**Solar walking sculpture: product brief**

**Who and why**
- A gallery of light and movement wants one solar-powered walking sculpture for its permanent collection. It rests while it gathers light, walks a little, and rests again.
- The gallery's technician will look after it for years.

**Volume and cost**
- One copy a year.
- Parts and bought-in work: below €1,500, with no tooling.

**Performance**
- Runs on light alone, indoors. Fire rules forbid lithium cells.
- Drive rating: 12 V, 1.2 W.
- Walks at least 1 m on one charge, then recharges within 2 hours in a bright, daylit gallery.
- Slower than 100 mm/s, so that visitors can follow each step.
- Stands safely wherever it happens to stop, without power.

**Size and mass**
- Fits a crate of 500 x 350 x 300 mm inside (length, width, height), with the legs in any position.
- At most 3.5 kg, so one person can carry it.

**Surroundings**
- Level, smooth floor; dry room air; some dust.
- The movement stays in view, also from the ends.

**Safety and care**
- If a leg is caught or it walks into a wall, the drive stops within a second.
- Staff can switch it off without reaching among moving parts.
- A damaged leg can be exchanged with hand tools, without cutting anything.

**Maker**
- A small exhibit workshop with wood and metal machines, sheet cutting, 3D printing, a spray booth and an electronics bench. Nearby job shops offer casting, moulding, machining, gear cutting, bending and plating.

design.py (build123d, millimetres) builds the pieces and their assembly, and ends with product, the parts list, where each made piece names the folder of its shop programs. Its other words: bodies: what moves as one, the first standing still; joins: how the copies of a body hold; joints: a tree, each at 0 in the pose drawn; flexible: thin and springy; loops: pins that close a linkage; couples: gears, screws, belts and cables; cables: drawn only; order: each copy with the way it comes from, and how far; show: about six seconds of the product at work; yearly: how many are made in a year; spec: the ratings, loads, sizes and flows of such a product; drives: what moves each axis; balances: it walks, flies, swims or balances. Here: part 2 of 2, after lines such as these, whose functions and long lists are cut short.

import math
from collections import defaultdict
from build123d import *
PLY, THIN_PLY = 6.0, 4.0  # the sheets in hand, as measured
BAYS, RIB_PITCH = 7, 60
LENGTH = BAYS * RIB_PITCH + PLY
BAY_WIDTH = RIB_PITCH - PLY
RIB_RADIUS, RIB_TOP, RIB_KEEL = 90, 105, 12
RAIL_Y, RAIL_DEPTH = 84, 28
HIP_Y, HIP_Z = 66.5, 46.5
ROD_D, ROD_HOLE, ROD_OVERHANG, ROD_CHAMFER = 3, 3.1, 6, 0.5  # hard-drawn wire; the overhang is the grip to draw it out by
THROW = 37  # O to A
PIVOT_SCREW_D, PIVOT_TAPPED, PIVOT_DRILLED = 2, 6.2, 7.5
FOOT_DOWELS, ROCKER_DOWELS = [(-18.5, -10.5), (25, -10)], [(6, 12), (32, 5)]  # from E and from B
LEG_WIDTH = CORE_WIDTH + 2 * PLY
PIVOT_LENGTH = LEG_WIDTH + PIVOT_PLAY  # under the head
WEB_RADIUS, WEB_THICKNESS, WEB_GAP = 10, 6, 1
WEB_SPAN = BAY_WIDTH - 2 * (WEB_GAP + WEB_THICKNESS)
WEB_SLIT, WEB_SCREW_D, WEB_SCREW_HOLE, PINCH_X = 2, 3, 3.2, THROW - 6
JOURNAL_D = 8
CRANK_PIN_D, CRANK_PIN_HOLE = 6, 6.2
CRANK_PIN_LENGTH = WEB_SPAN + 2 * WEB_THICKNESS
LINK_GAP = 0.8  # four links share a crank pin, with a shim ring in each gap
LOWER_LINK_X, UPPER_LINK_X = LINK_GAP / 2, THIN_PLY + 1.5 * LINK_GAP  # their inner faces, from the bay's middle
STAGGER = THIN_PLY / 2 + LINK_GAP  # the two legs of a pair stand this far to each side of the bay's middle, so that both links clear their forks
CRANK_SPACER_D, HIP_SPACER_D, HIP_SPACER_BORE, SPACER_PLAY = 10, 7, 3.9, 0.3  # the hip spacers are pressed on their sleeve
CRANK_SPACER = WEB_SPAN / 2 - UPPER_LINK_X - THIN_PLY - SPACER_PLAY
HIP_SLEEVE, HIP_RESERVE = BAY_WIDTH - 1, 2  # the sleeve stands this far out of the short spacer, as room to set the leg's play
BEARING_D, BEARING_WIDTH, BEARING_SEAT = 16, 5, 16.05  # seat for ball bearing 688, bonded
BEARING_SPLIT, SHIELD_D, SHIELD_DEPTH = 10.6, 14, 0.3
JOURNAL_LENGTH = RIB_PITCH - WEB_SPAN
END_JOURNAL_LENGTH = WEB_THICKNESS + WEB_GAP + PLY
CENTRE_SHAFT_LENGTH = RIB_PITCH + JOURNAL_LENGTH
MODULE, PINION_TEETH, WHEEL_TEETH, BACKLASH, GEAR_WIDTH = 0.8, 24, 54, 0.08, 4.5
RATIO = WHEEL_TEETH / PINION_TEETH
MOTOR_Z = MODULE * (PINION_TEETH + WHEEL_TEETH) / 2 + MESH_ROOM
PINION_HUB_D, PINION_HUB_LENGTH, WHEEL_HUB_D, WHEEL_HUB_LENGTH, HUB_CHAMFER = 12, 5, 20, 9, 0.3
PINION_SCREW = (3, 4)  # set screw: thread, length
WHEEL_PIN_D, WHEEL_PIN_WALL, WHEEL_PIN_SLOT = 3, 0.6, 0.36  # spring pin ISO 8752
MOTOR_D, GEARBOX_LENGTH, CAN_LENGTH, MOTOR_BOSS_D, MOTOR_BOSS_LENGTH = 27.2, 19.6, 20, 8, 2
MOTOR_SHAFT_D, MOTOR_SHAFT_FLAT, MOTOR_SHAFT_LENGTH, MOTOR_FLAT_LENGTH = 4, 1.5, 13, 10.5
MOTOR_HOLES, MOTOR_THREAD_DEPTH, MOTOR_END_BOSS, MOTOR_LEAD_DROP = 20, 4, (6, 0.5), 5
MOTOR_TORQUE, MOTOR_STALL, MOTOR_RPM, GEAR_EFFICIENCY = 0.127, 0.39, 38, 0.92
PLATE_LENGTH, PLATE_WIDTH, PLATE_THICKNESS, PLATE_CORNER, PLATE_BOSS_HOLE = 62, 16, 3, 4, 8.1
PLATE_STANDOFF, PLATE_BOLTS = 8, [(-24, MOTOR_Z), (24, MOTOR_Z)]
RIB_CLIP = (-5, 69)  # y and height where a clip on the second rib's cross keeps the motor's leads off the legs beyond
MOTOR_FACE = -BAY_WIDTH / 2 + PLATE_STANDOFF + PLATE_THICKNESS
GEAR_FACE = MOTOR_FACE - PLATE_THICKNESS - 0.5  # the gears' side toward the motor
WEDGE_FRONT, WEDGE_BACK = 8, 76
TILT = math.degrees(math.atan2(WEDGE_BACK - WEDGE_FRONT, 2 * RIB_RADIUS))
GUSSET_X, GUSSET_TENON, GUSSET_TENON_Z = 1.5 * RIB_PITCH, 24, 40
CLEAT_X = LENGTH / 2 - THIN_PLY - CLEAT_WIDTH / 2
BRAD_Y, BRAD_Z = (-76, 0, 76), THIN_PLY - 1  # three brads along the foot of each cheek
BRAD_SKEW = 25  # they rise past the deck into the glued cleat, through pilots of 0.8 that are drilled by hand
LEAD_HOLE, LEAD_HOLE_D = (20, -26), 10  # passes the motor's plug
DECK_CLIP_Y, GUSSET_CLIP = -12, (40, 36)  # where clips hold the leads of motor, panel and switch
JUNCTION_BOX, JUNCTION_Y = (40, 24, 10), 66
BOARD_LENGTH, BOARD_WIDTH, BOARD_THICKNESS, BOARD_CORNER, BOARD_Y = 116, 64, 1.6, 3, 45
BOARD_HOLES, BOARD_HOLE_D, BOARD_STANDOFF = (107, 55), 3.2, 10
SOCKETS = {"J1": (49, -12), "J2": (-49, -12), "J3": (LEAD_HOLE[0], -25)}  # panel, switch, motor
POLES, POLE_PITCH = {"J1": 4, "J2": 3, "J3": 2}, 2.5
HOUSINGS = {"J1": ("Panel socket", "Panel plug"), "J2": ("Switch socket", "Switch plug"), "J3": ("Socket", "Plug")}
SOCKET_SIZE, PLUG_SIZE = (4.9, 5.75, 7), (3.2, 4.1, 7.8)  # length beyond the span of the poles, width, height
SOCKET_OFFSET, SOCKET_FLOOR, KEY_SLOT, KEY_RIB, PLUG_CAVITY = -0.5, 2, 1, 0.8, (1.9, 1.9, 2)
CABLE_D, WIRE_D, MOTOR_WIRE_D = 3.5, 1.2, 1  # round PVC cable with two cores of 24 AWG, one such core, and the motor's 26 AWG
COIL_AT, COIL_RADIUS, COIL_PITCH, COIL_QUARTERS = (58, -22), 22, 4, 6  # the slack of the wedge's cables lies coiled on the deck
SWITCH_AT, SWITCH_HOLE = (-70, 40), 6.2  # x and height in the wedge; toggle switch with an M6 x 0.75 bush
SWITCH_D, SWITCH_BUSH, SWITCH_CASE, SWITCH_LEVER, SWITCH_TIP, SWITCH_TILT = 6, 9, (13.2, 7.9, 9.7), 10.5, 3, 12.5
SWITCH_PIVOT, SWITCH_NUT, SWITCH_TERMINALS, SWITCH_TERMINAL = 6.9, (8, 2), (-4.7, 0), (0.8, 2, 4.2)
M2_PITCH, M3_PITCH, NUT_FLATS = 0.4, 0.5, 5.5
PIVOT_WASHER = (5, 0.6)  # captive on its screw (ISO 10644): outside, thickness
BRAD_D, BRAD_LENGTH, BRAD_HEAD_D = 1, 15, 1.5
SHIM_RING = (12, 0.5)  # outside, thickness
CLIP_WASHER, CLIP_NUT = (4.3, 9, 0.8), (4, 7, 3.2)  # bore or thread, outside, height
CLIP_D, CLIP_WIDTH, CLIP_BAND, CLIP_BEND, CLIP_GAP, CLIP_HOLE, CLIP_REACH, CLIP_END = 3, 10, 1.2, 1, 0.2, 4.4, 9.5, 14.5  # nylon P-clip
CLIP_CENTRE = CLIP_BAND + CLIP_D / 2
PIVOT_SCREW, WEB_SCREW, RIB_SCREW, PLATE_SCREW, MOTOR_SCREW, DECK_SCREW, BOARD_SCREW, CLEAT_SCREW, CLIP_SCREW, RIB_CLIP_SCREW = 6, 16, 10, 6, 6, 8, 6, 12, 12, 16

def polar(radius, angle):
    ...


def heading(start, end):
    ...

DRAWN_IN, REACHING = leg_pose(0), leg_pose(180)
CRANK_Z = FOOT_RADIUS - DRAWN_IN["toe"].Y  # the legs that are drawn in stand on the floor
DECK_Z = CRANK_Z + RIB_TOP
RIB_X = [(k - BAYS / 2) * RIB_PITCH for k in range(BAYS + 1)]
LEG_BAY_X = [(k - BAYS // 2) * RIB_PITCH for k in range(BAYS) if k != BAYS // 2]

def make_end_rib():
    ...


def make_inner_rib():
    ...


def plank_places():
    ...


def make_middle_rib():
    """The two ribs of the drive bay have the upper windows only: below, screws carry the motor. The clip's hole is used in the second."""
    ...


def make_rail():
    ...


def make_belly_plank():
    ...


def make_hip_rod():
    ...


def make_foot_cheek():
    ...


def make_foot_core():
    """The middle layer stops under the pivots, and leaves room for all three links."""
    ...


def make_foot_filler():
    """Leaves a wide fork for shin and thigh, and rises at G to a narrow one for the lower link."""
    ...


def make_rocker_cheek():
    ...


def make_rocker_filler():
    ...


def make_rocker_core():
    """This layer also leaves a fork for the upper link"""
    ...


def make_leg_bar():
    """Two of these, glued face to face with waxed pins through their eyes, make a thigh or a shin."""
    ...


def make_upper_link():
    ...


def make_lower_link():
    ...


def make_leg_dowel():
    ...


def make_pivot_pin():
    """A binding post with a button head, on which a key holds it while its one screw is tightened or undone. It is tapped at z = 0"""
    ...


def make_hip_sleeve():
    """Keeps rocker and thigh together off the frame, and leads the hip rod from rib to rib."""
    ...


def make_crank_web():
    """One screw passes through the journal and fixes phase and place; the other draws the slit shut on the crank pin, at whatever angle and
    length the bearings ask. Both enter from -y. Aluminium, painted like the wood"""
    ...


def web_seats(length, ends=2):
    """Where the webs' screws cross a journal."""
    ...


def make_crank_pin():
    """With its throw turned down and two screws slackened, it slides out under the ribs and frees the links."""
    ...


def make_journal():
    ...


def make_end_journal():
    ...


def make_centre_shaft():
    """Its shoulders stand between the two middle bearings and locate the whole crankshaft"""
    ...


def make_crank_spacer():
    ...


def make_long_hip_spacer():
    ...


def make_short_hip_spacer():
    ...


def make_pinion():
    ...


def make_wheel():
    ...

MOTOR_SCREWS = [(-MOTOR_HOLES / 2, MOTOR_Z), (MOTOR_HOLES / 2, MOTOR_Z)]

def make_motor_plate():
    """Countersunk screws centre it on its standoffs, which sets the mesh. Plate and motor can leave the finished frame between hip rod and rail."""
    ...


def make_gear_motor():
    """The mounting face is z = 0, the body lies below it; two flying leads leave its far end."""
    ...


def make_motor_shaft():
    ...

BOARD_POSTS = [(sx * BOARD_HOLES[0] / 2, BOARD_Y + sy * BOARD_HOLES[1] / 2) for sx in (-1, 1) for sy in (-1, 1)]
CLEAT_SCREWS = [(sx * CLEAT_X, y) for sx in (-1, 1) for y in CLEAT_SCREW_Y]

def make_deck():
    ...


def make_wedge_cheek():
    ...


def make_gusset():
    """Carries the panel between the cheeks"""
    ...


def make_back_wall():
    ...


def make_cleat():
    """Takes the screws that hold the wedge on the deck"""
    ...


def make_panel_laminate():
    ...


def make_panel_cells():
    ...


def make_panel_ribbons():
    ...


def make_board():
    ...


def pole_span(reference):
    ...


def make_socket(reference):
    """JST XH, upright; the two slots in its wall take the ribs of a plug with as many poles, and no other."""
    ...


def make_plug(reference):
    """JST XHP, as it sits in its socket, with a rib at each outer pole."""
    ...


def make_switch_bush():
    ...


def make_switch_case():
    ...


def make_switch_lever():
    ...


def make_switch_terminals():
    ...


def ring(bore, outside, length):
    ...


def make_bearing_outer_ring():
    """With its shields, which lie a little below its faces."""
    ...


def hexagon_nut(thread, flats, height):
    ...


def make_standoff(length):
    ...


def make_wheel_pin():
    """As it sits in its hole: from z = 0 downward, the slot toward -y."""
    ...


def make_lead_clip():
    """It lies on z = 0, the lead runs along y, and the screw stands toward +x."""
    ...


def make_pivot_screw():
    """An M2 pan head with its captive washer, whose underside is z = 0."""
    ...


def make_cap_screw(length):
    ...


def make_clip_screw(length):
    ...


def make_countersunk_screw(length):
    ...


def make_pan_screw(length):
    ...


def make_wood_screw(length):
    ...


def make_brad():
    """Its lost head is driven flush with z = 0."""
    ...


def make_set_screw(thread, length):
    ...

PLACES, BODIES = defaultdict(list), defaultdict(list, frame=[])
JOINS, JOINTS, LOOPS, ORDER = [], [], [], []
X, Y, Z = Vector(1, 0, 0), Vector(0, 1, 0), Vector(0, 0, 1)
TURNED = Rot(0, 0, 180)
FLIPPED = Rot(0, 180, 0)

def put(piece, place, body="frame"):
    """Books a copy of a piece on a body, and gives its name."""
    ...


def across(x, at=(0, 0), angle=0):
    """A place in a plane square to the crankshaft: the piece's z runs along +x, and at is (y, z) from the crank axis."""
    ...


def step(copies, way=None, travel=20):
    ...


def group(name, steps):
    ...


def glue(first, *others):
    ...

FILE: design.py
def add_leg(name, base, pose):
    """One leg; base puts its middle plane in its bay. Gives the group that is built on the bench."""
    side = (base * Pos(X)).position - base.position
    on = lambda x, pivot, angle=0: base * across(x, pose[pivot], angle)
    way = lambda angle: (base * across(0, polar(1, angle))).position - (base * across(0)).position
    aim = lambda start, end: heading(pose[start], pose[end])
    rocker, thigh, shin, foot, upper, lower = (f"{name} {part}" for part in ("rocker", "thigh", "shin", "foot", "upper link", "lower link"))

    def laminate(body, layers, pivot, angle, dowels_at=()):
        """The dowels stand in the first layer, and the others are glued on over them."""
        x, copies = -sum(thickness for _, thickness in layers) / 2, []
        dowels = [put("Leg dowel", on(x, pivot, angle) * Pos(*at), body) for at in dowels_at]
        for piece, thickness in layers:
            copies.append(put(piece, on(x, pivot, angle), body))
            x += thickness
        for pair in zip(copies, copies[1:]):
            glue(*pair)
        for dowel in dowels:
            glue(dowel, copies[0], copies[-1])
        return group(body, [step(copies[0]), *([step(dowels, side)] if dowels else []), *[step(copy, side, 30) for copy in copies[1:]]])

    def bolt(pivot, body):
        """The link turns on the pin. The screw seats on the pin's end, so the fork is not squeezed: 0.2 N m, with low-strength thread locker,
        which puts 80 MPa on the seat. The pin's flatter head lies on the side where the crank web passes closer."""
        end = on(-PIVOT_LENGTH / 2, pivot)
        return [step(put("Pivot pin", end, body), side, 30), step(put("Pivot screw", end * FLIPPED, body), -side)]

    def hip():
        """The long spacer is flush with the sleeve's end and places the leg; the short one is pushed on until the rocker just turns free."""
        start = -STAGGER - HIP_SLEEVE / 2
        tube = put("Hip sleeve", on(start, "B"))
        long, short = put("Long hip spacer", on(start, "B")), put("Short hip spacer", on(LEG_WIDTH / 2 + SPACER_PLAY, "B"))
        JOINS.extend([tube, spacer, "press"] for spacer in (long, short))
        return [step(tube, -side, 60), step(long, -side), step(short, side)]

    foot_layers = [("Foot cheek", PLY), ("Foot filler", THIN_PLY), ("Foot core", PLY), ("Foot filler", THIN_PLY), ("Foot cheek", PLY)]
    rocker_layers = [("Rocker cheek", PLY), ("Rocker filler", THIN_PLY), ("Rocker filler", THIN_PLY), ("Rocker core", PLY), ("Rocker cheek", PLY)]
    bar_layers = [("Leg bar", PLY)] * 2
    lower_x, upper_x = LOWER_LINK_X - STAGGER, UPPER_LINK_X - STAGGER
    steps = [
        step(laminate(foot, foot_layers, "E", aim("F", "E"), FOOT_DOWELS)),
        step(laminate(thigh, bar_layers, "B", aim("B", "E")), way(aim("E", "B")), 30), *bolt("E", foot),
        step(laminate(shin, bar_layers, "D", aim("D", "F")), way(aim("F", "D")), 30), *bolt("F", foot),
        step(put("Lower link", on(lower_x, "A", aim("A", "G")), lower), way(aim("F", "G")), 30), *bolt("G", foot),
        step(laminate(rocker, rocker_layers, "B", aim("B", "C"), ROCKER_DOWELS), way(aim("E", "B")), 40), *bolt("D", rocker), *hip(),
        step(put("Upper link", on(upper_x, "A", aim("A", "C")), upper), way(aim("B", "C")), 30), *bolt("C", rocker),
    ]
    upper_middle, lower_middle = upper_x + THIN_PLY / 2, lower_x + THIN_PLY / 2
    at = lambda x, pivot: list(on(x, pivot).position)
    for joint, parent, child, point in (("hip", "frame", rocker, at(0, "B")), ("thigh", "frame", thigh, at(0, "B")),
                                        ("knee", thigh, foot, at(0, "E")), ("shin", rocker, shin, at(0, "D")),
                                        ("upper eye", "crank", upper, at(upper_middle, "A")), ("lower eye", "crank", lower, at(lower_middle, "A"))):
        JOINTS.append({"name": f"{name} {joint}", "type": "hinge", "on": parent, "moves": child, "at": point, "axis": list(X)})
    for pair, point in (([upper, rocker], at(upper_middle, "C")), ([shin, foot], at(0, "F")), ([lower, foot], at(lower_middle, "G"))):
        LOOPS.append({"between": pair, "at": point, "axis": list(X)})
    return group(name, steps)


def add_leg_pair(number, x):
    """Two legs on one crank throw. Every second pair is turned round, which puts its throw 180 degrees on.
    Gives the group, the screws for its two journals, from -x, and its pinch screws."""
    turned = number % 2 == 0
    base, side = Pos(x, 0, 0) * (TURNED if turned else Pos()), -X if turned else X
    names = [f"{row} leg {number}" for row in (("rear", "front") if turned else ("front", "rear"))]
    drawn_in = add_leg(names[0], base * Pos(STAGGER, 0, 0), DRAWN_IN)
    reaching = add_leg(names[1], base * TURNED * Pos(STAGGER, 0, 0), REACHING)
    on_pin = lambda piece, middle, length: put(piece, base * across(middle - length / 2, (THROW, 0)), "crank")
    shims = [on_pin("Shim ring", k * (THIN_PLY + LINK_GAP), SHIM_RING[1]) for k in (-1, 0, 1)]
    spacers = [on_pin("Crank spacer", s * (WEB_SPAN - CRANK_SPACER) / 2, CRANK_SPACER) for s in (-1, 1)]
    pin = on_pin("Crank pin", 0, CRANK_PIN_LENGTH)
    web_places = [base * across(start) for start in (-CRANK_PIN_LENGTH / 2, WEB_SPAN / 2)]
    webs = [put("Crank web", place, "crank") for place in web_places]
    cross_screws, pinch_screws = ([put("Web screw", place * Location((at, -WEB_RADIUS, WEB_THICKNESS / 2), (90, 0, 0)), "crank") for place in web_places]
                                  for at in (0, PINCH_X))
    JOINS.extend([web, pin, "clamp"] for web in webs)
    steps = [step(drawn_in), step(shims[2], -Z), step(shims[1], -side), step(reaching, -side, 60), step(shims[0], -Z), step(pin, side, 60),
             step(spacers[0], -side), step(webs[0], -side), step(spacers[1], side), step(webs[1], side)]
    return group(f"leg pair {number}", steps), cross_screws[::-1] if turned else cross_screws, pinch_screws


def add_rib(k):
    """A rib with its bearing, which is flush with the face that looks away from the middle."""
    x, out = RIB_X[k], X * math.copysign(1, RIB_X[k])
    piece = "End rib" if k in (0, BAYS) else "Middle rib" if abs(x) < RIB_PITCH else "Inner rib"
    rib = put(piece, (TURNED if x > 0 else Pos()) * across(-abs(x) - PLY / 2))
    seat = across(x + out.X * (PLY - BEARING_WIDTH) / 2 - BEARING_WIDTH / 2)
    outer, inner = put("Bearing outer ring", seat), put("Bearing inner ring", seat, "crank")
    glue(rib, outer)  # epoxy, which lets go when the ring is warmed
    return rib, inner, group(f"rib {k + 1}", [step(rib), step([outer, inner], out)])


def add_motor():
    """Gives the steps that fix motor, plate and pinion to the first middle rib, while the bay is still open toward +x.
    All these screws take thread locker."""
    face, plate_x = across(MOTOR_FACE, (0, MOTOR_Z)) * FLIPPED, MOTOR_FACE - PLATE_THICKNESS
    plate = put("Motor plate", across(plate_x))
    unit = [put("Gear motor", face), put("Motor shaft", face, "motor shaft")]
    screws = [put("Motor screw", across(plate_x, at) * FLIPPED) for at in MOTOR_SCREWS]
    pinion_place = across(GEAR_FACE, (0, MOTOR_Z)) * FLIPPED
    pinion = put("Pinion", pinion_place, "motor shaft")
    set_screw = put("Pinion set screw", pinion_place * Location((0, MOTOR_SHAFT_FLAT + PINION_SCREW[1], GEAR_WIDTH + PINION_HUB_LENGTH / 2), (-90, 0, 0)), "motor shaft")
    motor = group("motor", [step(plate), step(unit, X), step(screws, -X), step(pinion, -X), step(set_screw, Z)])
    on_bolts = lambda piece, x, turn=Pos(): [put(piece, across(x, at) * turn) for at in PLATE_BOLTS]
    return [step(on_bolts("Rib screw", -BAY_WIDTH / 2 - PLY, FLIPPED), -X), step(on_bolts("Plate standoff", -BAY_WIDTH / 2), X),
            step(motor, X, 30), step(on_bolts("Plate screw", MOTOR_FACE), X, 50)]


def add_centre_shaft():
    shaft = put("Centre shaft", across(-CENTRE_SHAFT_LENGTH / 2), "crank")
    wheel_place = across(GEAR_FACE - GEAR_WIDTH)
    wheel = put("Wheel", wheel_place, "crank")
    pin = put("Wheel pin", wheel_place * Location((0, WHEEL_HUB_D / 2, GEAR_WIDTH + WHEEL_HUB_LENGTH / 2), (-90, 0, 90)), "crank")
    JOINS.extend([pin, other, "press"] for other in (shaft, wheel))
    return group("centre shaft", [step(shaft), step(wheel, -X, 40), step(pin, Z, 30)])


BOARD_Z = DECK_Z + THIN_PLY + BOARD_STANDOFF
PANEL_PLACE = Pos(0, 0, DECK_Z + (WEDGE_FRONT + WEDGE_BACK) / 2) * Rot(TILT, 0, 0)
SWITCH_PLACE = Plane((SWITCH_AT[0], RIB_RADIUS, DECK_Z + SWITCH_AT[1]), x_dir=-Z, z_dir=Y).location
DECK_CLIP_PLACE = Plane((LEAD_HOLE[0], DECK_CLIP_Y, DECK_Z + THIN_PLY), x_dir=-X, z_dir=Z).location
RIB_CLIP_PLACE = Plane((BAY_WIDTH / 2, RIB_CLIP[0], CRANK_Z + RIB_CLIP[1]), x_dir=Y, z_dir=-X).location
SWITCH_CLIP_PLACE, PANEL_CLIP_PLACE = (Plane((s * (GUSSET_X - THIN_PLY / 2), GUSSET_CLIP[0], DECK_Z + GUSSET_CLIP[1]), x_dir=-Z, z_dir=-s * X).location
                                       for s in (-1, 1))


def socket_place(reference):
    x, y = SOCKETS[reference]
    return Pos(x, BOARD_Y + y, BOARD_Z + BOARD_THICKNESS)


def add_clip(place, sheet=THIN_PLY, bolt="Clip screw"):
    """A lead clip, bolted through plywood. It is half a millimetre smaller than its cable, so the bolt draws it tight on the sheath."""
    up, top, washer = Plane(place).z_dir, 2 * CLIP_BAND + CLIP_GAP, CLIP_WASHER[2]
    on_bolt = lambda piece, z: put(piece, place * Pos(CLIP_REACH, 0, z))
    return [step(put("Lead clip", place), up), step(on_bolt("Clip washer", top), up), step(on_bolt(bolt, top + washer), up),
            step(on_bolt("Clip washer", -sheet - washer), -up), step(on_bolt("Clip nut", -sheet - washer - CLIP_NUT[2]), -up)]


def add_switch():
    """It stands in plain view on the side that trails, high above the legs."""
    switch = [*[put(piece, SWITCH_PLACE) for piece in ("Switch bush", "Switch case", "Switch terminals")], put("Switch lever", SWITCH_PLACE, "switch lever")]
    nut = put("Switch nut", SWITCH_PLACE * Pos(0, 0, THIN_PLY))
    lever = Y.rotate(Axis.X, SWITCH_TILT) * 15
    return [{"put": switch, "path": [list(-Y * SWITCH_BUSH), list(-lever)]}, {"put": [nut], "path": [list(Y * (SWITCH_BUSH - THIN_PLY)), list(lever)]}]


def add_deck():
    """The deck with the clip for the motor's lead, and the board on its standoffs."""
    deck, board = put("Deck", Pos(0, 0, DECK_Z)), put("Board", Pos(0, BOARD_Y, BOARD_Z))
    on_posts = lambda piece, z, turn=Pos(): [put(piece, Pos(*at, z) * turn) for at in BOARD_POSTS]
    sockets = [put(socket, socket_place(reference)) for reference, (socket, _) in HOUSINGS.items()]
    JOINS.extend([socket, board, "solder"] for socket in sockets)  # each by its pins, which are left out
    return deck, group("deck", [step(deck), *add_clip(DECK_CLIP_PLACE),
                                step(on_posts("Board standoff", DECK_Z + THIN_PLY), Z), step(on_posts("Deck screw", DECK_Z, FLIPPED), -Z),
                                step(group("board", [step(board), step(sockets, Z)]), Z, 40), step(on_posts("Board screw", BOARD_Z + BOARD_THICKNESS), Z)])


def add_wedge():
    """Cheeks, gussets, back wall with the switch, cleats and panel: a hood that lifts off the deck."""
    upright = lambda x: across(x - THIN_PLY / 2, (0, RIB_TOP))
    wall = put("Back wall", Plane((0, RIB_RADIUS + THIN_PLY, DECK_Z), x_dir=X, z_dir=-Y).location)
    cheeks = [put("Wedge cheek", upright(s * (LENGTH - THIN_PLY) / 2)) for s in (-1, 1)]
    gussets = [put("Gusset", upright(s * GUSSET_X)) for s in (-1, 1)]
    cleats = [put("Cleat", Pos(s * CLEAT_X, 0, DECK_Z + THIN_PLY)) for s in (-1, 1)]
    brad_ways = [(X * s).rotate(Axis.Y, s * BRAD_SKEW) for s in (-1, 1)]
    brads = [step([put("Brad", Plane((math.copysign(LENGTH / 2, way.X), y, DECK_Z + BRAD_Z), x_dir=Y, z_dir=way).location) for y in BRAD_Y], way) for way in brad_ways]
    panel = [put(piece, PANEL_PLACE) for piece in ("Panel laminate", "Panel cells", "Panel ribbons")]
    glue(wall, *cheeks, *gussets, *cleats)
    glue(panel[0], *cheeks, *gussets)
    for pair in zip(cheeks, cleats):
        glue(*pair)
    glue(*panel)  # the panel's maker laminates its layers into one sheet
    return group("wedge", [step(wall), *add_switch(), step(cheeks + gussets, -Y), step(cleats, -Y, 190), *brads,
                           *add_clip(PANEL_CLIP_PLACE), *add_clip(SWITCH_CLIP_PLACE), step(panel, Z, 30)])


def add_everything():
    ribs, rings, rib_groups = zip(*[add_rib(k) for k in range(BAYS + 1)])
    pairs, cross_screws, pinch_screws = zip(*[add_leg_pair(number, x) for number, x in enumerate(LEG_BAY_X, 1)])
    middle = BAYS // 2
    planks = [put("Belly plank", across(0) * place * Plane((0, -PLY / 2, 0), x_dir=Z, z_dir=Y).location) for place in plank_places()]
    rods = [put("Hip rod", turn * across(-LENGTH / 2 - ROD_OVERHANG, (-HIP_Y, HIP_Z))) for turn in (Pos(), TURNED)]  # the rear one stands out at +x
    rails = [put("Rail", Plane((0, y + PLY / 2, DECK_Z), x_dir=X, z_dir=-Y).location) for y in (-RAIL_Y, 0, RAIL_Y)]
    deck, deck_group = add_deck()
    for rib in ribs:
        glue(rib, *rails, deck)
    for rod, rib in zip(rods, (ribs[0], ribs[-1])):
        glue(rod, rib)  # one dab at the overhang, which lets go when it is warmed
    for plank in planks:
        glue(plank, ribs[middle], ribs[middle + 1])
    glue(deck, *rails)
    steps = [step(rib_groups[middle]), step(add_centre_shaft(), X, 30), *add_motor(), step(planks, X), step(rib_groups[middle + 1], X, 30),
             *add_clip(RIB_CLIP_PLACE, PLY, "Rib clip screw")]
    last = []
    for k in (*range(middle - 1, -1, -1), *range(middle, len(LEG_BAY_X))):
        x = LEG_BAY_X[k]
        end = 1 if x > 0 else -1
        out, reach, rib = X * end, LENGTH / 2 - abs(x) + RIB_PITCH, k + (2 if end > 0 else 0)
        start = Pos(x, 0, 0) * (Pos() if end > 0 else TURNED) * across(WEB_SPAN / 2)
        journal = put("End journal" if rib in (0, BAYS) else "Journal", start, "crank")
        if rib in (0, BAYS):
            glue(journal, rings[rib])  # the other journals float in their bearings
        inboard, outboard = cross_screws[k][::end]
        steps += [step(pairs[k], out, reach), step(inboard, -Z), step(journal, out), step(outboard, -Z)]
        (last if rib in (0, BAYS) else steps).append(step(rib_groups[rib], out, reach))
    plugs = [put(plug, socket_place(reference)) for reference, (_, plug) in HOUSINGS.items()]
    JOINS.extend([f"{plug}-1", f"{socket}-1", "press"] for socket, plug in HOUSINGS.values())  # held by its contacts and a friction lock
    screws = [put("Cleat screw", Pos(*at, DECK_Z) * FLIPPED) for at in CLEAT_SCREWS]
    # The pinch screws come once the frame is closed: the eight bearings then hold the journals in line, and the crankshaft is clamped true.
    # All web screws take thread locker. Each hip rod is pushed through last, and picks up one leg after another.
    steps += [step(rails, Z, 40), *last, step([name for pair in pinch_screws for name in pair], -Z),
              step(rods[0], -X, LENGTH + ROD_OVERHANG), step(rods[1], X, LENGTH + ROD_OVERHANG),
              step(deck_group, Z, 30), step(plugs, Z), step(add_wedge(), Z, 70), step(screws, -Z, DECK_Z)]
    ORDER.extend(steps)


add_everything()


def lead(colour, *points, d=WIRE_D):
    return {"d": d, "finish": f"{colour} plastic", "through": [["frame", list(Vector(at)), list(Vector(way))] for at, way in points]}


def plug_top(reference, s=0):
    """The middle of a plug's top, or its outer pole toward s; pole 1 lies toward -x."""
    return (socket_place(reference) * Pos(s * pole_span(reference) / 2, 0, SOCKET_FLOOR + PLUG_SIZE[2])).position


def wedge_cable(clip_place, end):
    """The way of a cable through its gusset's clip and round a coil to the end of its sheath. There are 340 mm from clip to plug, and the wedge
    needs 290 to lie on its panel behind the legs while it is plugged in. The coil lies between the gussets, where the deck has no vent."""
    clip = (clip_place * Pos(0, 0, CLIP_CENTRE)).position
    s, points = math.copysign(1, clip.X), [(clip + Y * 6, -Y), (clip - Y * 6, -Y)]
    for k in range(COIL_QUARTERS + 1):
        out, way = polar(COIL_RADIUS, -90 * k), polar(1, -90 * (k + 1))
        z = DECK_Z + THIN_PLY + CABLE_D / 2 + 0.5 + COIL_PITCH * (COIL_QUARTERS - k) / 4
        points.append(((s * (COIL_AT[0] + out.X), COIL_AT[1] + out.Y, z), (s * way.X, way.Y, 0)))
    return [*points, (end, Y)]


def leads():
    """Panel, switch and motor leads. The first two are sheathed cables, whose two cores part at the plugs and at the switch's tags."""
    into = lambda plug: [(plug + Vector(0, -6, 8), Y), (plug + Z * 2, -Z), (plug, -Z)]
    panel_end, switch_end = (plug_top(reference) + Vector(0, -18, 8) for reference in ("J1", "J2"))
    box = (PANEL_PLACE * Pos(JUNCTION_BOX[0] / 2, JUNCTION_Y, -JUNCTION_BOX[2] / 2)).position
    switch_start = (SWITCH_CLIP_PLACE * Pos(0, 0, CLIP_CENTRE)).position + Y * 12
    yield lead("black", (box, X), (box + Vector(45, 0, -18), X), *wedge_cable(PANEL_CLIP_PLACE, panel_end), d=CABLE_D)
    yield lead("black", (switch_start, -Y), *wedge_cable(SWITCH_CLIP_PLACE, switch_end), d=CABLE_D)
    for s, colour in ((-1, "red"), (1, "black")):
        panel, switch, motor = (plug_top(reference, s) for reference in SOCKETS)
        tag = (SWITCH_PLACE * Pos(SWITCH_TERMINALS[s > 0], 0, -SWITCH_CASE[2] - SWITCH_TERMINAL[2])).position
        yield lead(colour, (panel_end + X * s * WIRE_D / 2, Y), *into(panel))
        yield lead(colour, (switch_end + X * s * WIRE_D / 2, Y), *into(switch))
        yield lead(colour, (tag, -Y), (switch_start - Z * s * WIRE_D / 2, -Y))

        # the motor's thin leads are taped up to the same size as the cables, where their clips grip them
        end = Vector(MOTOR_FACE + GEARBOX_LENGTH + CAN_LENGTH, s * MOTOR_WIRE_D, CRANK_Z + MOTOR_Z - MOTOR_LEAD_DROP)
        clip = (DECK_CLIP_PLACE * Pos(-s * WIRE_D / 2, 0, CLIP_CENTRE)).position
        rib_clip = (RIB_CLIP_PLACE * Pos(0, 0, CLIP_CENTRE - s * WIRE_D / 2)).position
        yield lead(colour, (end, X), (end + Vector(4.2, 0, 4.2), Z), (end + Vector(2.2, 0, 12), Z), (end + Vector(2.2, 0, 20), Z),
                   (rib_clip - Z * 7, Z), (rib_clip + Z * 7, Z), ((clip.X, LEAD_HOLE[1], DECK_Z), Z), (clip - Y * 7, Y), (clip + Y * 7, Y),
                   (motor + Vector(0, -12, -6), Z), (motor + Vector(0, -12, 2), Z), *into(motor), d=MOTOR_WIRE_D)


def copies(piece, shape):
    return [place * shape for place in PLACES[piece]]


if __name__ == "__main__":
    assembly = Compound(children=[
        *copies("End rib", make_end_rib()),  # End rib
        *copies("Inner rib", make_inner_rib()),  # Inner rib
        *copies("Middle rib", make_middle_rib()),  # Middle rib
        *copies("Rail", make_rail()),  # Rail
        *copies("Belly plank", make_belly_plank()),  # Belly plank
        *copies("Hip rod", make_hip_rod()),  # Hip rod
        *copies("Foot cheek", make_foot_cheek()),  # Foot cheek
        *copies("Foot core", make_foot_core()),  # Foot core
        *copies("Foot filler", make_foot_filler()),  # Foot filler
        *copies("Rocker cheek", make_rocker_cheek()),  # Rocker cheek
        *copies("Rocker core", make_rocker_core()),  # Rocker core
        *copies("Rocker filler", make_rocker_filler()),  # Rocker filler
        *copies("Leg bar", make_leg_bar()),  # Leg bar
        *copies("Upper link", make_upper_link()),  # Upper link
        *copies("Lower link", make_lower_link()),  # Lower link
        *copies("Leg dowel", make_leg_dowel()),  # Leg dowel
        *copies("Pivot pin", make_pivot_pin()),  # Pivot pin
        *copies("Hip sleeve", make_hip_sleeve()),  # Hip sleeve
        *copies("Crank web", make_crank_web()),  # Crank web
        *copies("Crank pin", make_crank_pin()),  # Crank pin
        *copies("Crank spacer", make_crank_spacer()),  # Crank spacer
        *copies("Long hip spacer", make_long_hip_spacer()),  # Long hip spacer
        *copies("Short hip spacer", make_short_hip_spacer()),  # Short hip spacer
        *copies("Journal", make_journal()),  # Journal
        *copies("End journal", make_end_journal()),  # End journal
        *copies("Centre shaft", make_centre_shaft()),  # Centre shaft
        *copies("Wheel", make_wheel()),  # Wheel
        *copies("Pinion", make_pinion()),  # Pinion
        *copies("Motor plate", make_motor_plate()),  # Motor plate
        *copies("Deck", make_deck()),  # Deck
        *copies("Wedge cheek", make_wedge_cheek()),  # Wedge cheek
        *copies("Gusset", make_gusset()),  # Gusset
        *copies("Back wall", make_back_wall()),  # Back wall
        *copies("Cleat", make_cleat()),  # Cleat
        *copies("Board", make_board()),  # Board
        *copies("Panel laminate", make_panel_laminate()),  # Panel laminate
        *copies("Panel cells", make_panel_cells()),  # Panel cells
        *copies("Panel ribbons", make_panel_ribbons()),  # Panel ribbons
        *copies("Gear motor", make_gear_motor()),  # Gear motor
        *copies("Motor shaft", make_motor_shaft()),  # Motor shaft
        *copies("Panel socket", make_socket("J1")),  # Panel socket
        *copies("Panel plug", make_plug("J1")),  # Panel plug
        *copies("Switch socket", make_socket("J2")),  # Switch socket
        *copies("Switch plug", make_plug("J2")),  # Switch plug
        *copies("Socket", make_socket("J3")),  # Socket
        *copies("Plug", make_plug("J3")),  # Plug
        *copies("Switch bush", make_switch_bush()),  # Switch bush
        *copies("Switch case", make_switch_case()),  # Switch case
        *copies("Switch terminals", make_switch_terminals()),  # Switch terminals
        *copies("Switch lever", make_switch_lever()),  # Switch lever
        *copies("Switch nut", hexagon_nut(SWITCH_D, *SWITCH_NUT)),  # Switch nut
        *copies("Bearing outer ring", make_bearing_outer_ring()),  # Bearing outer ring
        *copies("Bearing inner ring", ring(JOURNAL_D, BEARING_SPLIT, BEARING_WIDTH)),  # Bearing inner ring
        *copies("Pivot screw", make_pivot_screw()),  # Pivot screw
        *copies("Web screw", make_cap_screw(WEB_SCREW)),  # Web screw
        *copies("Rib screw", make_countersunk_screw(RIB_SCREW)),  # Rib screw
        *copies("Plate screw", make_countersunk_screw(PLATE_SCREW)),  # Plate screw
        *copies("Motor screw", make_countersunk_screw(MOTOR_SCREW)),  # Motor screw
        *copies("Deck screw", make_countersunk_screw(DECK_SCREW)),  # Deck screw
        *copies("Board screw", make_pan_screw(BOARD_SCREW)),  # Board screw
        *copies("Cleat screw", make_wood_screw(CLEAT_SCREW)),  # Cleat screw
        *copies("Brad", make_brad()),  # Brad
        *copies("Pinion set screw", make_set_screw(*PINION_SCREW)),  # Pinion set screw
        *copies("Wheel pin", make_wheel_pin()),  # Wheel pin
        *copies("Board standoff", make_standoff(BOARD_STANDOFF)),  # Board standoff
        *copies("Plate standoff", make_standoff(PLATE_STANDOFF)),  # Plate standoff
        *copies("Shim ring", ring(CRANK_PIN_D + 0.06, *SHIM_RING)),  # Shim ring
        *copies("Lead clip", make_lead_clip()),  # Lead clip
        *copies("Clip screw", make_clip_screw(CLIP_SCREW)),  # Clip screw
        *copies("Rib clip screw", make_clip_screw(RIB_CLIP_SCREW)),  # Rib clip screw
        *copies("Clip washer", ring(*CLIP_WASHER)),  # Clip washer
        *copies("Clip nut", hexagon_nut(*CLIP_NUT)),  # Clip nut
    ])


def made(material, finish, *names, **more):
    return {name: {"folder": name.lower().replace(" ", "_"), "material": material, "finish": finish, **more} for name in names}


def tapped(thread, pitch, start, end, male=False):
    return {"male": male, "d": thread, "pitch": pitch, "from": list(start), "to": list(end)}


def standoff(length, grams):
    return {"bought": f"hexagon standoff M3 x {length}, female-female, 5.5 across flats, brass", "material": "brass", "finish": "brass", "grams": grams,
            "threads": [tapped(3, M3_PITCH, (0, 0, 0), (0, 0, length))]}


def housings(reference):
    (socket, plug), poles, nylon = HOUSINGS[reference], POLES[reference], {"material": "PA6", "finish": "white plastic"}
    return {socket: {"bought": f"JST XH socket B{poles}B-XH-A, {poles} poles, 3 A", **nylon, "grams": round(0.15 * poles, 2)},
            plug: {"bought": f"JST XH plug XHP-{poles}, {poles} poles, 3 A", **nylon, "grams": round(0.1 * poles, 2)}}

def journal_threads(length, ends=2):
    return [tapped(WEB_SCREW_D, M3_PITCH, (0, -JOURNAL_D / 2, z), (0, JOURNAL_D / 2, z)) for z in web_seats(length, ends)]


PIVOT_THREAD = tapped(PIVOT_SCREW_D, M2_PITCH, (0, 0, 0), (0, 0, PIVOT_TAPPED))
PINCH_THREAD = tapped(WEB_SCREW_D, M3_PITCH, *[(PINCH_X, y, WEB_THICKNESS / 2) for y in (WEB_SLIT / 2, WEB_RADIUS)])
PINION_THREAD = tapped(PINION_SCREW[0], M3_PITCH, *[(0, d / 2, GEAR_WIDTH + PINION_HUB_LENGTH / 2) for d in (PINION_HUB_D, MOTOR_SHAFT_D)])
STAIN = "#33200f paint"  # a dark stain through which the grain shows, kept off glue faces and bores
BLACK = "#141210 plastic"
PANEL = "solar panel 17 V 10 W, 433 x 206 x 2.5, laminated, with junction box"
MOTOR = "gear motor 27 mm, 12 V 1.2 W, 100:1 spur gearbox, 38 rpm, 0.127 N m"
SWITCH = "toggle switch M6, on-off, SPST, 3 A 250 V"

product = {
    "name": "Solar walking sculpture",
    "yearly": 1,
    "pieces": {
        **made("plywood", STAIN, "End rib", "Inner rib", "Middle rib", "Rail", "Belly plank", "Leg bar", "Upper link", "Lower link"),
        **made("plywood", STAIN, "Foot cheek", "Foot core", "Foot filler", "Rocker cheek", "Rocker core", "Rocker filler"),
        **made("plywood", "maple", "Deck", "Wedge cheek", "Gusset", "Back wall"),  # bare birch plywood
        **made("beech", STAIN, "Leg dowel"),
        **made("free-cutting steel 11SMnPb30", "blackened steel", "Pivot pin", threads=[PIVOT_THREAD]),
        **made("brass C260", "brass", "Hip sleeve"),
        **made("aluminium 6061-T6", STAIN, "Crank web", threads=[PINCH_THREAD]),
        **made("stainless steel 303", "stainless steel", "Crank pin"),
        **made("stainless steel 303", "stainless steel", "Journal", threads=journal_threads(JOURNAL_LENGTH)),
        **made("stainless steel 303", "stainless steel", "End journal", threads=journal_threads(END_JOURNAL_LENGTH, ends=1)),
        **made("stainless steel 303", "stainless steel", "Centre shaft", threads=journal_threads(CENTRE_SHAFT_LENGTH)),
        **made("stainless steel 304", "stainless steel", "Hip rod"),
        **made("acetal (POM)", BLACK, "Crank spacer", "Long hip spacer", "Short hip spacer", "Wheel"),
        **made("brass C360", "brass", "Pinion", threads=[PINION_THREAD]),
        **made("aluminium 5052-H32", "aluminium", "Motor plate"),
        **made("pine", "pine", "Cleat"),
        **made("FR4", "green", "Board"),
        "Panel laminate": {"bought": PANEL, "material": "fibreglass and epoxy", "finish": "#5f5f5e plastic", "grams": 385},
        "Panel cells": {"bought": PANEL, "material": "silicon", "finish": "#565f7c plastic", "grams": 30},
        "Panel ribbons": {"bought": PANEL, "material": "tinned copper", "finish": "white plastic", "grams": 5},  # with the backing between the cells
        "Gear motor": {"bought": MOTOR, "material": "steel", "finish": "zinc steel", "grams": 83,
                       "threads": [tapped(3, M3_PITCH, (x, 0, 0), (x, 0, -MOTOR_THREAD_DEPTH)) for x, _ in MOTOR_SCREWS]},
        "Motor shaft": {"bought": MOTOR, "material": "steel", "finish": "steel", "grams": 2},
        **housings("J1"), **housings("J2"), **housings("J3"),
        "Switch bush": {"bought": SWITCH, "material": "brass", "finish": "nickel plated", "grams": 1.7,
                        "threads": [tapped(SWITCH_D, 0.75, (0, 0, 0.5), (0, 0, SWITCH_BUSH), male=True)]},
        "Switch case": {"bought": SWITCH, "material": "thermoset plastic", "finish": "black plastic", "grams": 1.2},
        "Switch terminals": {"bought": SWITCH, "material": "brass", "finish": "tinned", "grams": 0.12},
        "Switch lever": {"bought": SWITCH, "material": "brass", "finish": "chrome", "grams": 0.9},
        "Switch nut": {"bought": "panel nut M6 x 0.75, 8 across flats", "material": "brass", "finish": "nickel plated", "grams": 0.4,
                       "threads": [tapped(SWITCH_D, 0.75, (0, 0, 0), (0, 0, SWITCH_NUT[1]))]},
        "Bearing outer ring": {"bought": "BEARING 688"},
        "Bearing inner ring": {"bought": "BEARING 688"},
        "Pivot screw": {"bought": f"pan head screw M{PIVOT_SCREW_D} x {PIVOT_SCREW}, cross recess, with captive washer, ISO 10644", "material": "steel",
                        "finish": "blackened steel", "grams": 0.34,
                        "threads": [tapped(PIVOT_SCREW_D, M2_PITCH, (0, 0, 0), (0, 0, PIVOT_WASHER[1] - PIVOT_SCREW), male=True)]},
        "Web screw": {"bought": f"ISO4762 M3x{WEB_SCREW}", "finish": "blackened steel"},
        "Rib screw": {"bought": f"ISO10642 M3x{RIB_SCREW}", "finish": "blackened steel"},
        "Plate screw": {"bought": f"ISO10642 M3x{PLATE_SCREW}", "finish": "blackened steel"},
        "Motor screw": {"bought": f"ISO10642 M3x{MOTOR_SCREW}"},
        "Deck screw": {"bought": f"ISO10642 M3x{DECK_SCREW}"},
        "Board screw": {"bought": f"ISO7045 M3x{BOARD_SCREW}"},
        "Cleat screw": {"bought": f"WOOD 3x{CLEAT_SCREW}"},
        "Brad": {"bought": f"nail {BRAD_D} x {BRAD_LENGTH}, lost head {BRAD_HEAD_D}, steel", "material": "mild steel wire", "finish": "bright steel", "grams": 0.092},
        "Pinion set screw": {"bought": "ISO4026 M{}x{}".format(*PINION_SCREW)},
        "Wheel pin": {"bought": f"slotted spring pin ISO 8752 {WHEEL_PIN_D} x {WHEEL_HUB_D}, heavy duty, 6.32 kN", "material": "spring steel",
                      "finish": "oiled spring steel", "grams": 0.662, "flexible": True},
        "Board standoff": standoff(BOARD_STANDOFF, 1.76),
        "Plate standoff": standoff(PLATE_STANDOFF, 1.41),
        "Shim ring": {"bought": "shim ring 6 x 12 x 0.5, steel, DIN 988", "material": "steel strip, cold rolled", "finish": "steel", "grams": 0.333},
        "Lead clip": {"bought": "nylon P-clip 3 mm, 10 wide, M4, black", "material": "PA6", "finish": "black plastic", "grams": 0.5, "flexible": True},
        "Clip screw": {"bought": f"ISO7380 M4x{CLIP_SCREW}"},
        "Rib clip screw": {"bought": f"ISO7380 M4x{RIB_CLIP_SCREW}"},
        "Clip washer": {"bought": "ISO7089 M4"},
        "Clip nut": {"bought": "ISO4032 M4"},
    },
    "bodies": dict(BODIES),
    "joins": JOINS,
    "joints": [
        {"name": "crank", "type": "hinge", "on": "frame", "moves": "crank", "at": [0, 0, CRANK_Z], "axis": list(X)},
        {"name": "motor shaft", "type": "hinge", "on": "frame", "moves": "motor shaft", "at": [MOTOR_FACE, 0, CRANK_Z + MOTOR_Z], "axis": list(X)},
        {"name": "switch", "type": "hinge", "on": "frame", "moves": "switch lever", "at": list((SWITCH_PLACE * Pos(0, 0, SWITCH_PIVOT)).position),
         "axis": list(-X), "range": [0, 2 * SWITCH_TILT]},
        *JOINTS,
    ],
    "loops": LOOPS,
    "couples": [{"follows": "motor shaft", "drive": "crank", "ratio": -RATIO, "between": ["Pinion-1", "Wheel-1"]}],
    # Walking asks about 0.08 N m of the crank on average and 0.23 N m at most, when the feet change over.
    "drives": [{"joint": "crank", "by": ["Gear motor-1", "Motor shaft-1"], "rated": round(MOTOR_TORQUE * RATIO * GEAR_EFFICIENCY, 2),
                "peak": round(MOTOR_STALL * RATIO * GEAR_EFFICIENCY, 2), "speed": round(6 * MOTOR_RPM / RATIO)}],
    "balances": True,  # it walks, and stands on six feet without power
    # PV rail: the panel, 17 V at 0.6 A (21 V open), by the panel lead to J1 (4 poles), the charge limiter Q1 and the blocking diode D2.
    # Store rail: supercapacitors C1 to C8, 1.25 F, 7.8 to 13.5 V (14 V at most, which leaves the weakest 2.7 V cell at 2.4 V).
    # Whatever drives it higher, at 15 V (15.3 at most, 2.62 V on that cell) the shunt Q7 empties it into R29, and Q8 shorts the panel.
    # Motor rail: from the store by the resettable fuse F1 (holds 0.33 A; it guards the leads), J2 (3 poles) and the switch lead to the isolating
    # switch, which cuts the drive, and back. D4 clamps it at 15 V when the legs are turned by hand and the motor generates.
    # Logic rail: from the motor rail by R30, under 1 mA, held to 15.3 V by D6. It feeds the comparators U1, which sense the voltage and the motor's current.
    # Gear motor: 12 V, 0.1 A, 0.25 A stalled, by its own leads from J3 (2 poles); its driver Q2 starts it at 11.7 V and stops it at 7.8 V.
    # Over 0.1 A (feet that slip at a wall, a caught leg) U1 stops it within a second, until the switch is turned off and on.
    # There is no brake, encoder or fan.
    "cables": list(leads()),
    "order": ORDER,
    "show": [{"move": {"crank": 720}, "seconds": 7.2, "steady": True}],
    "spec": {"grams": 2500, "volts": 12, "watts": 1.2},
}
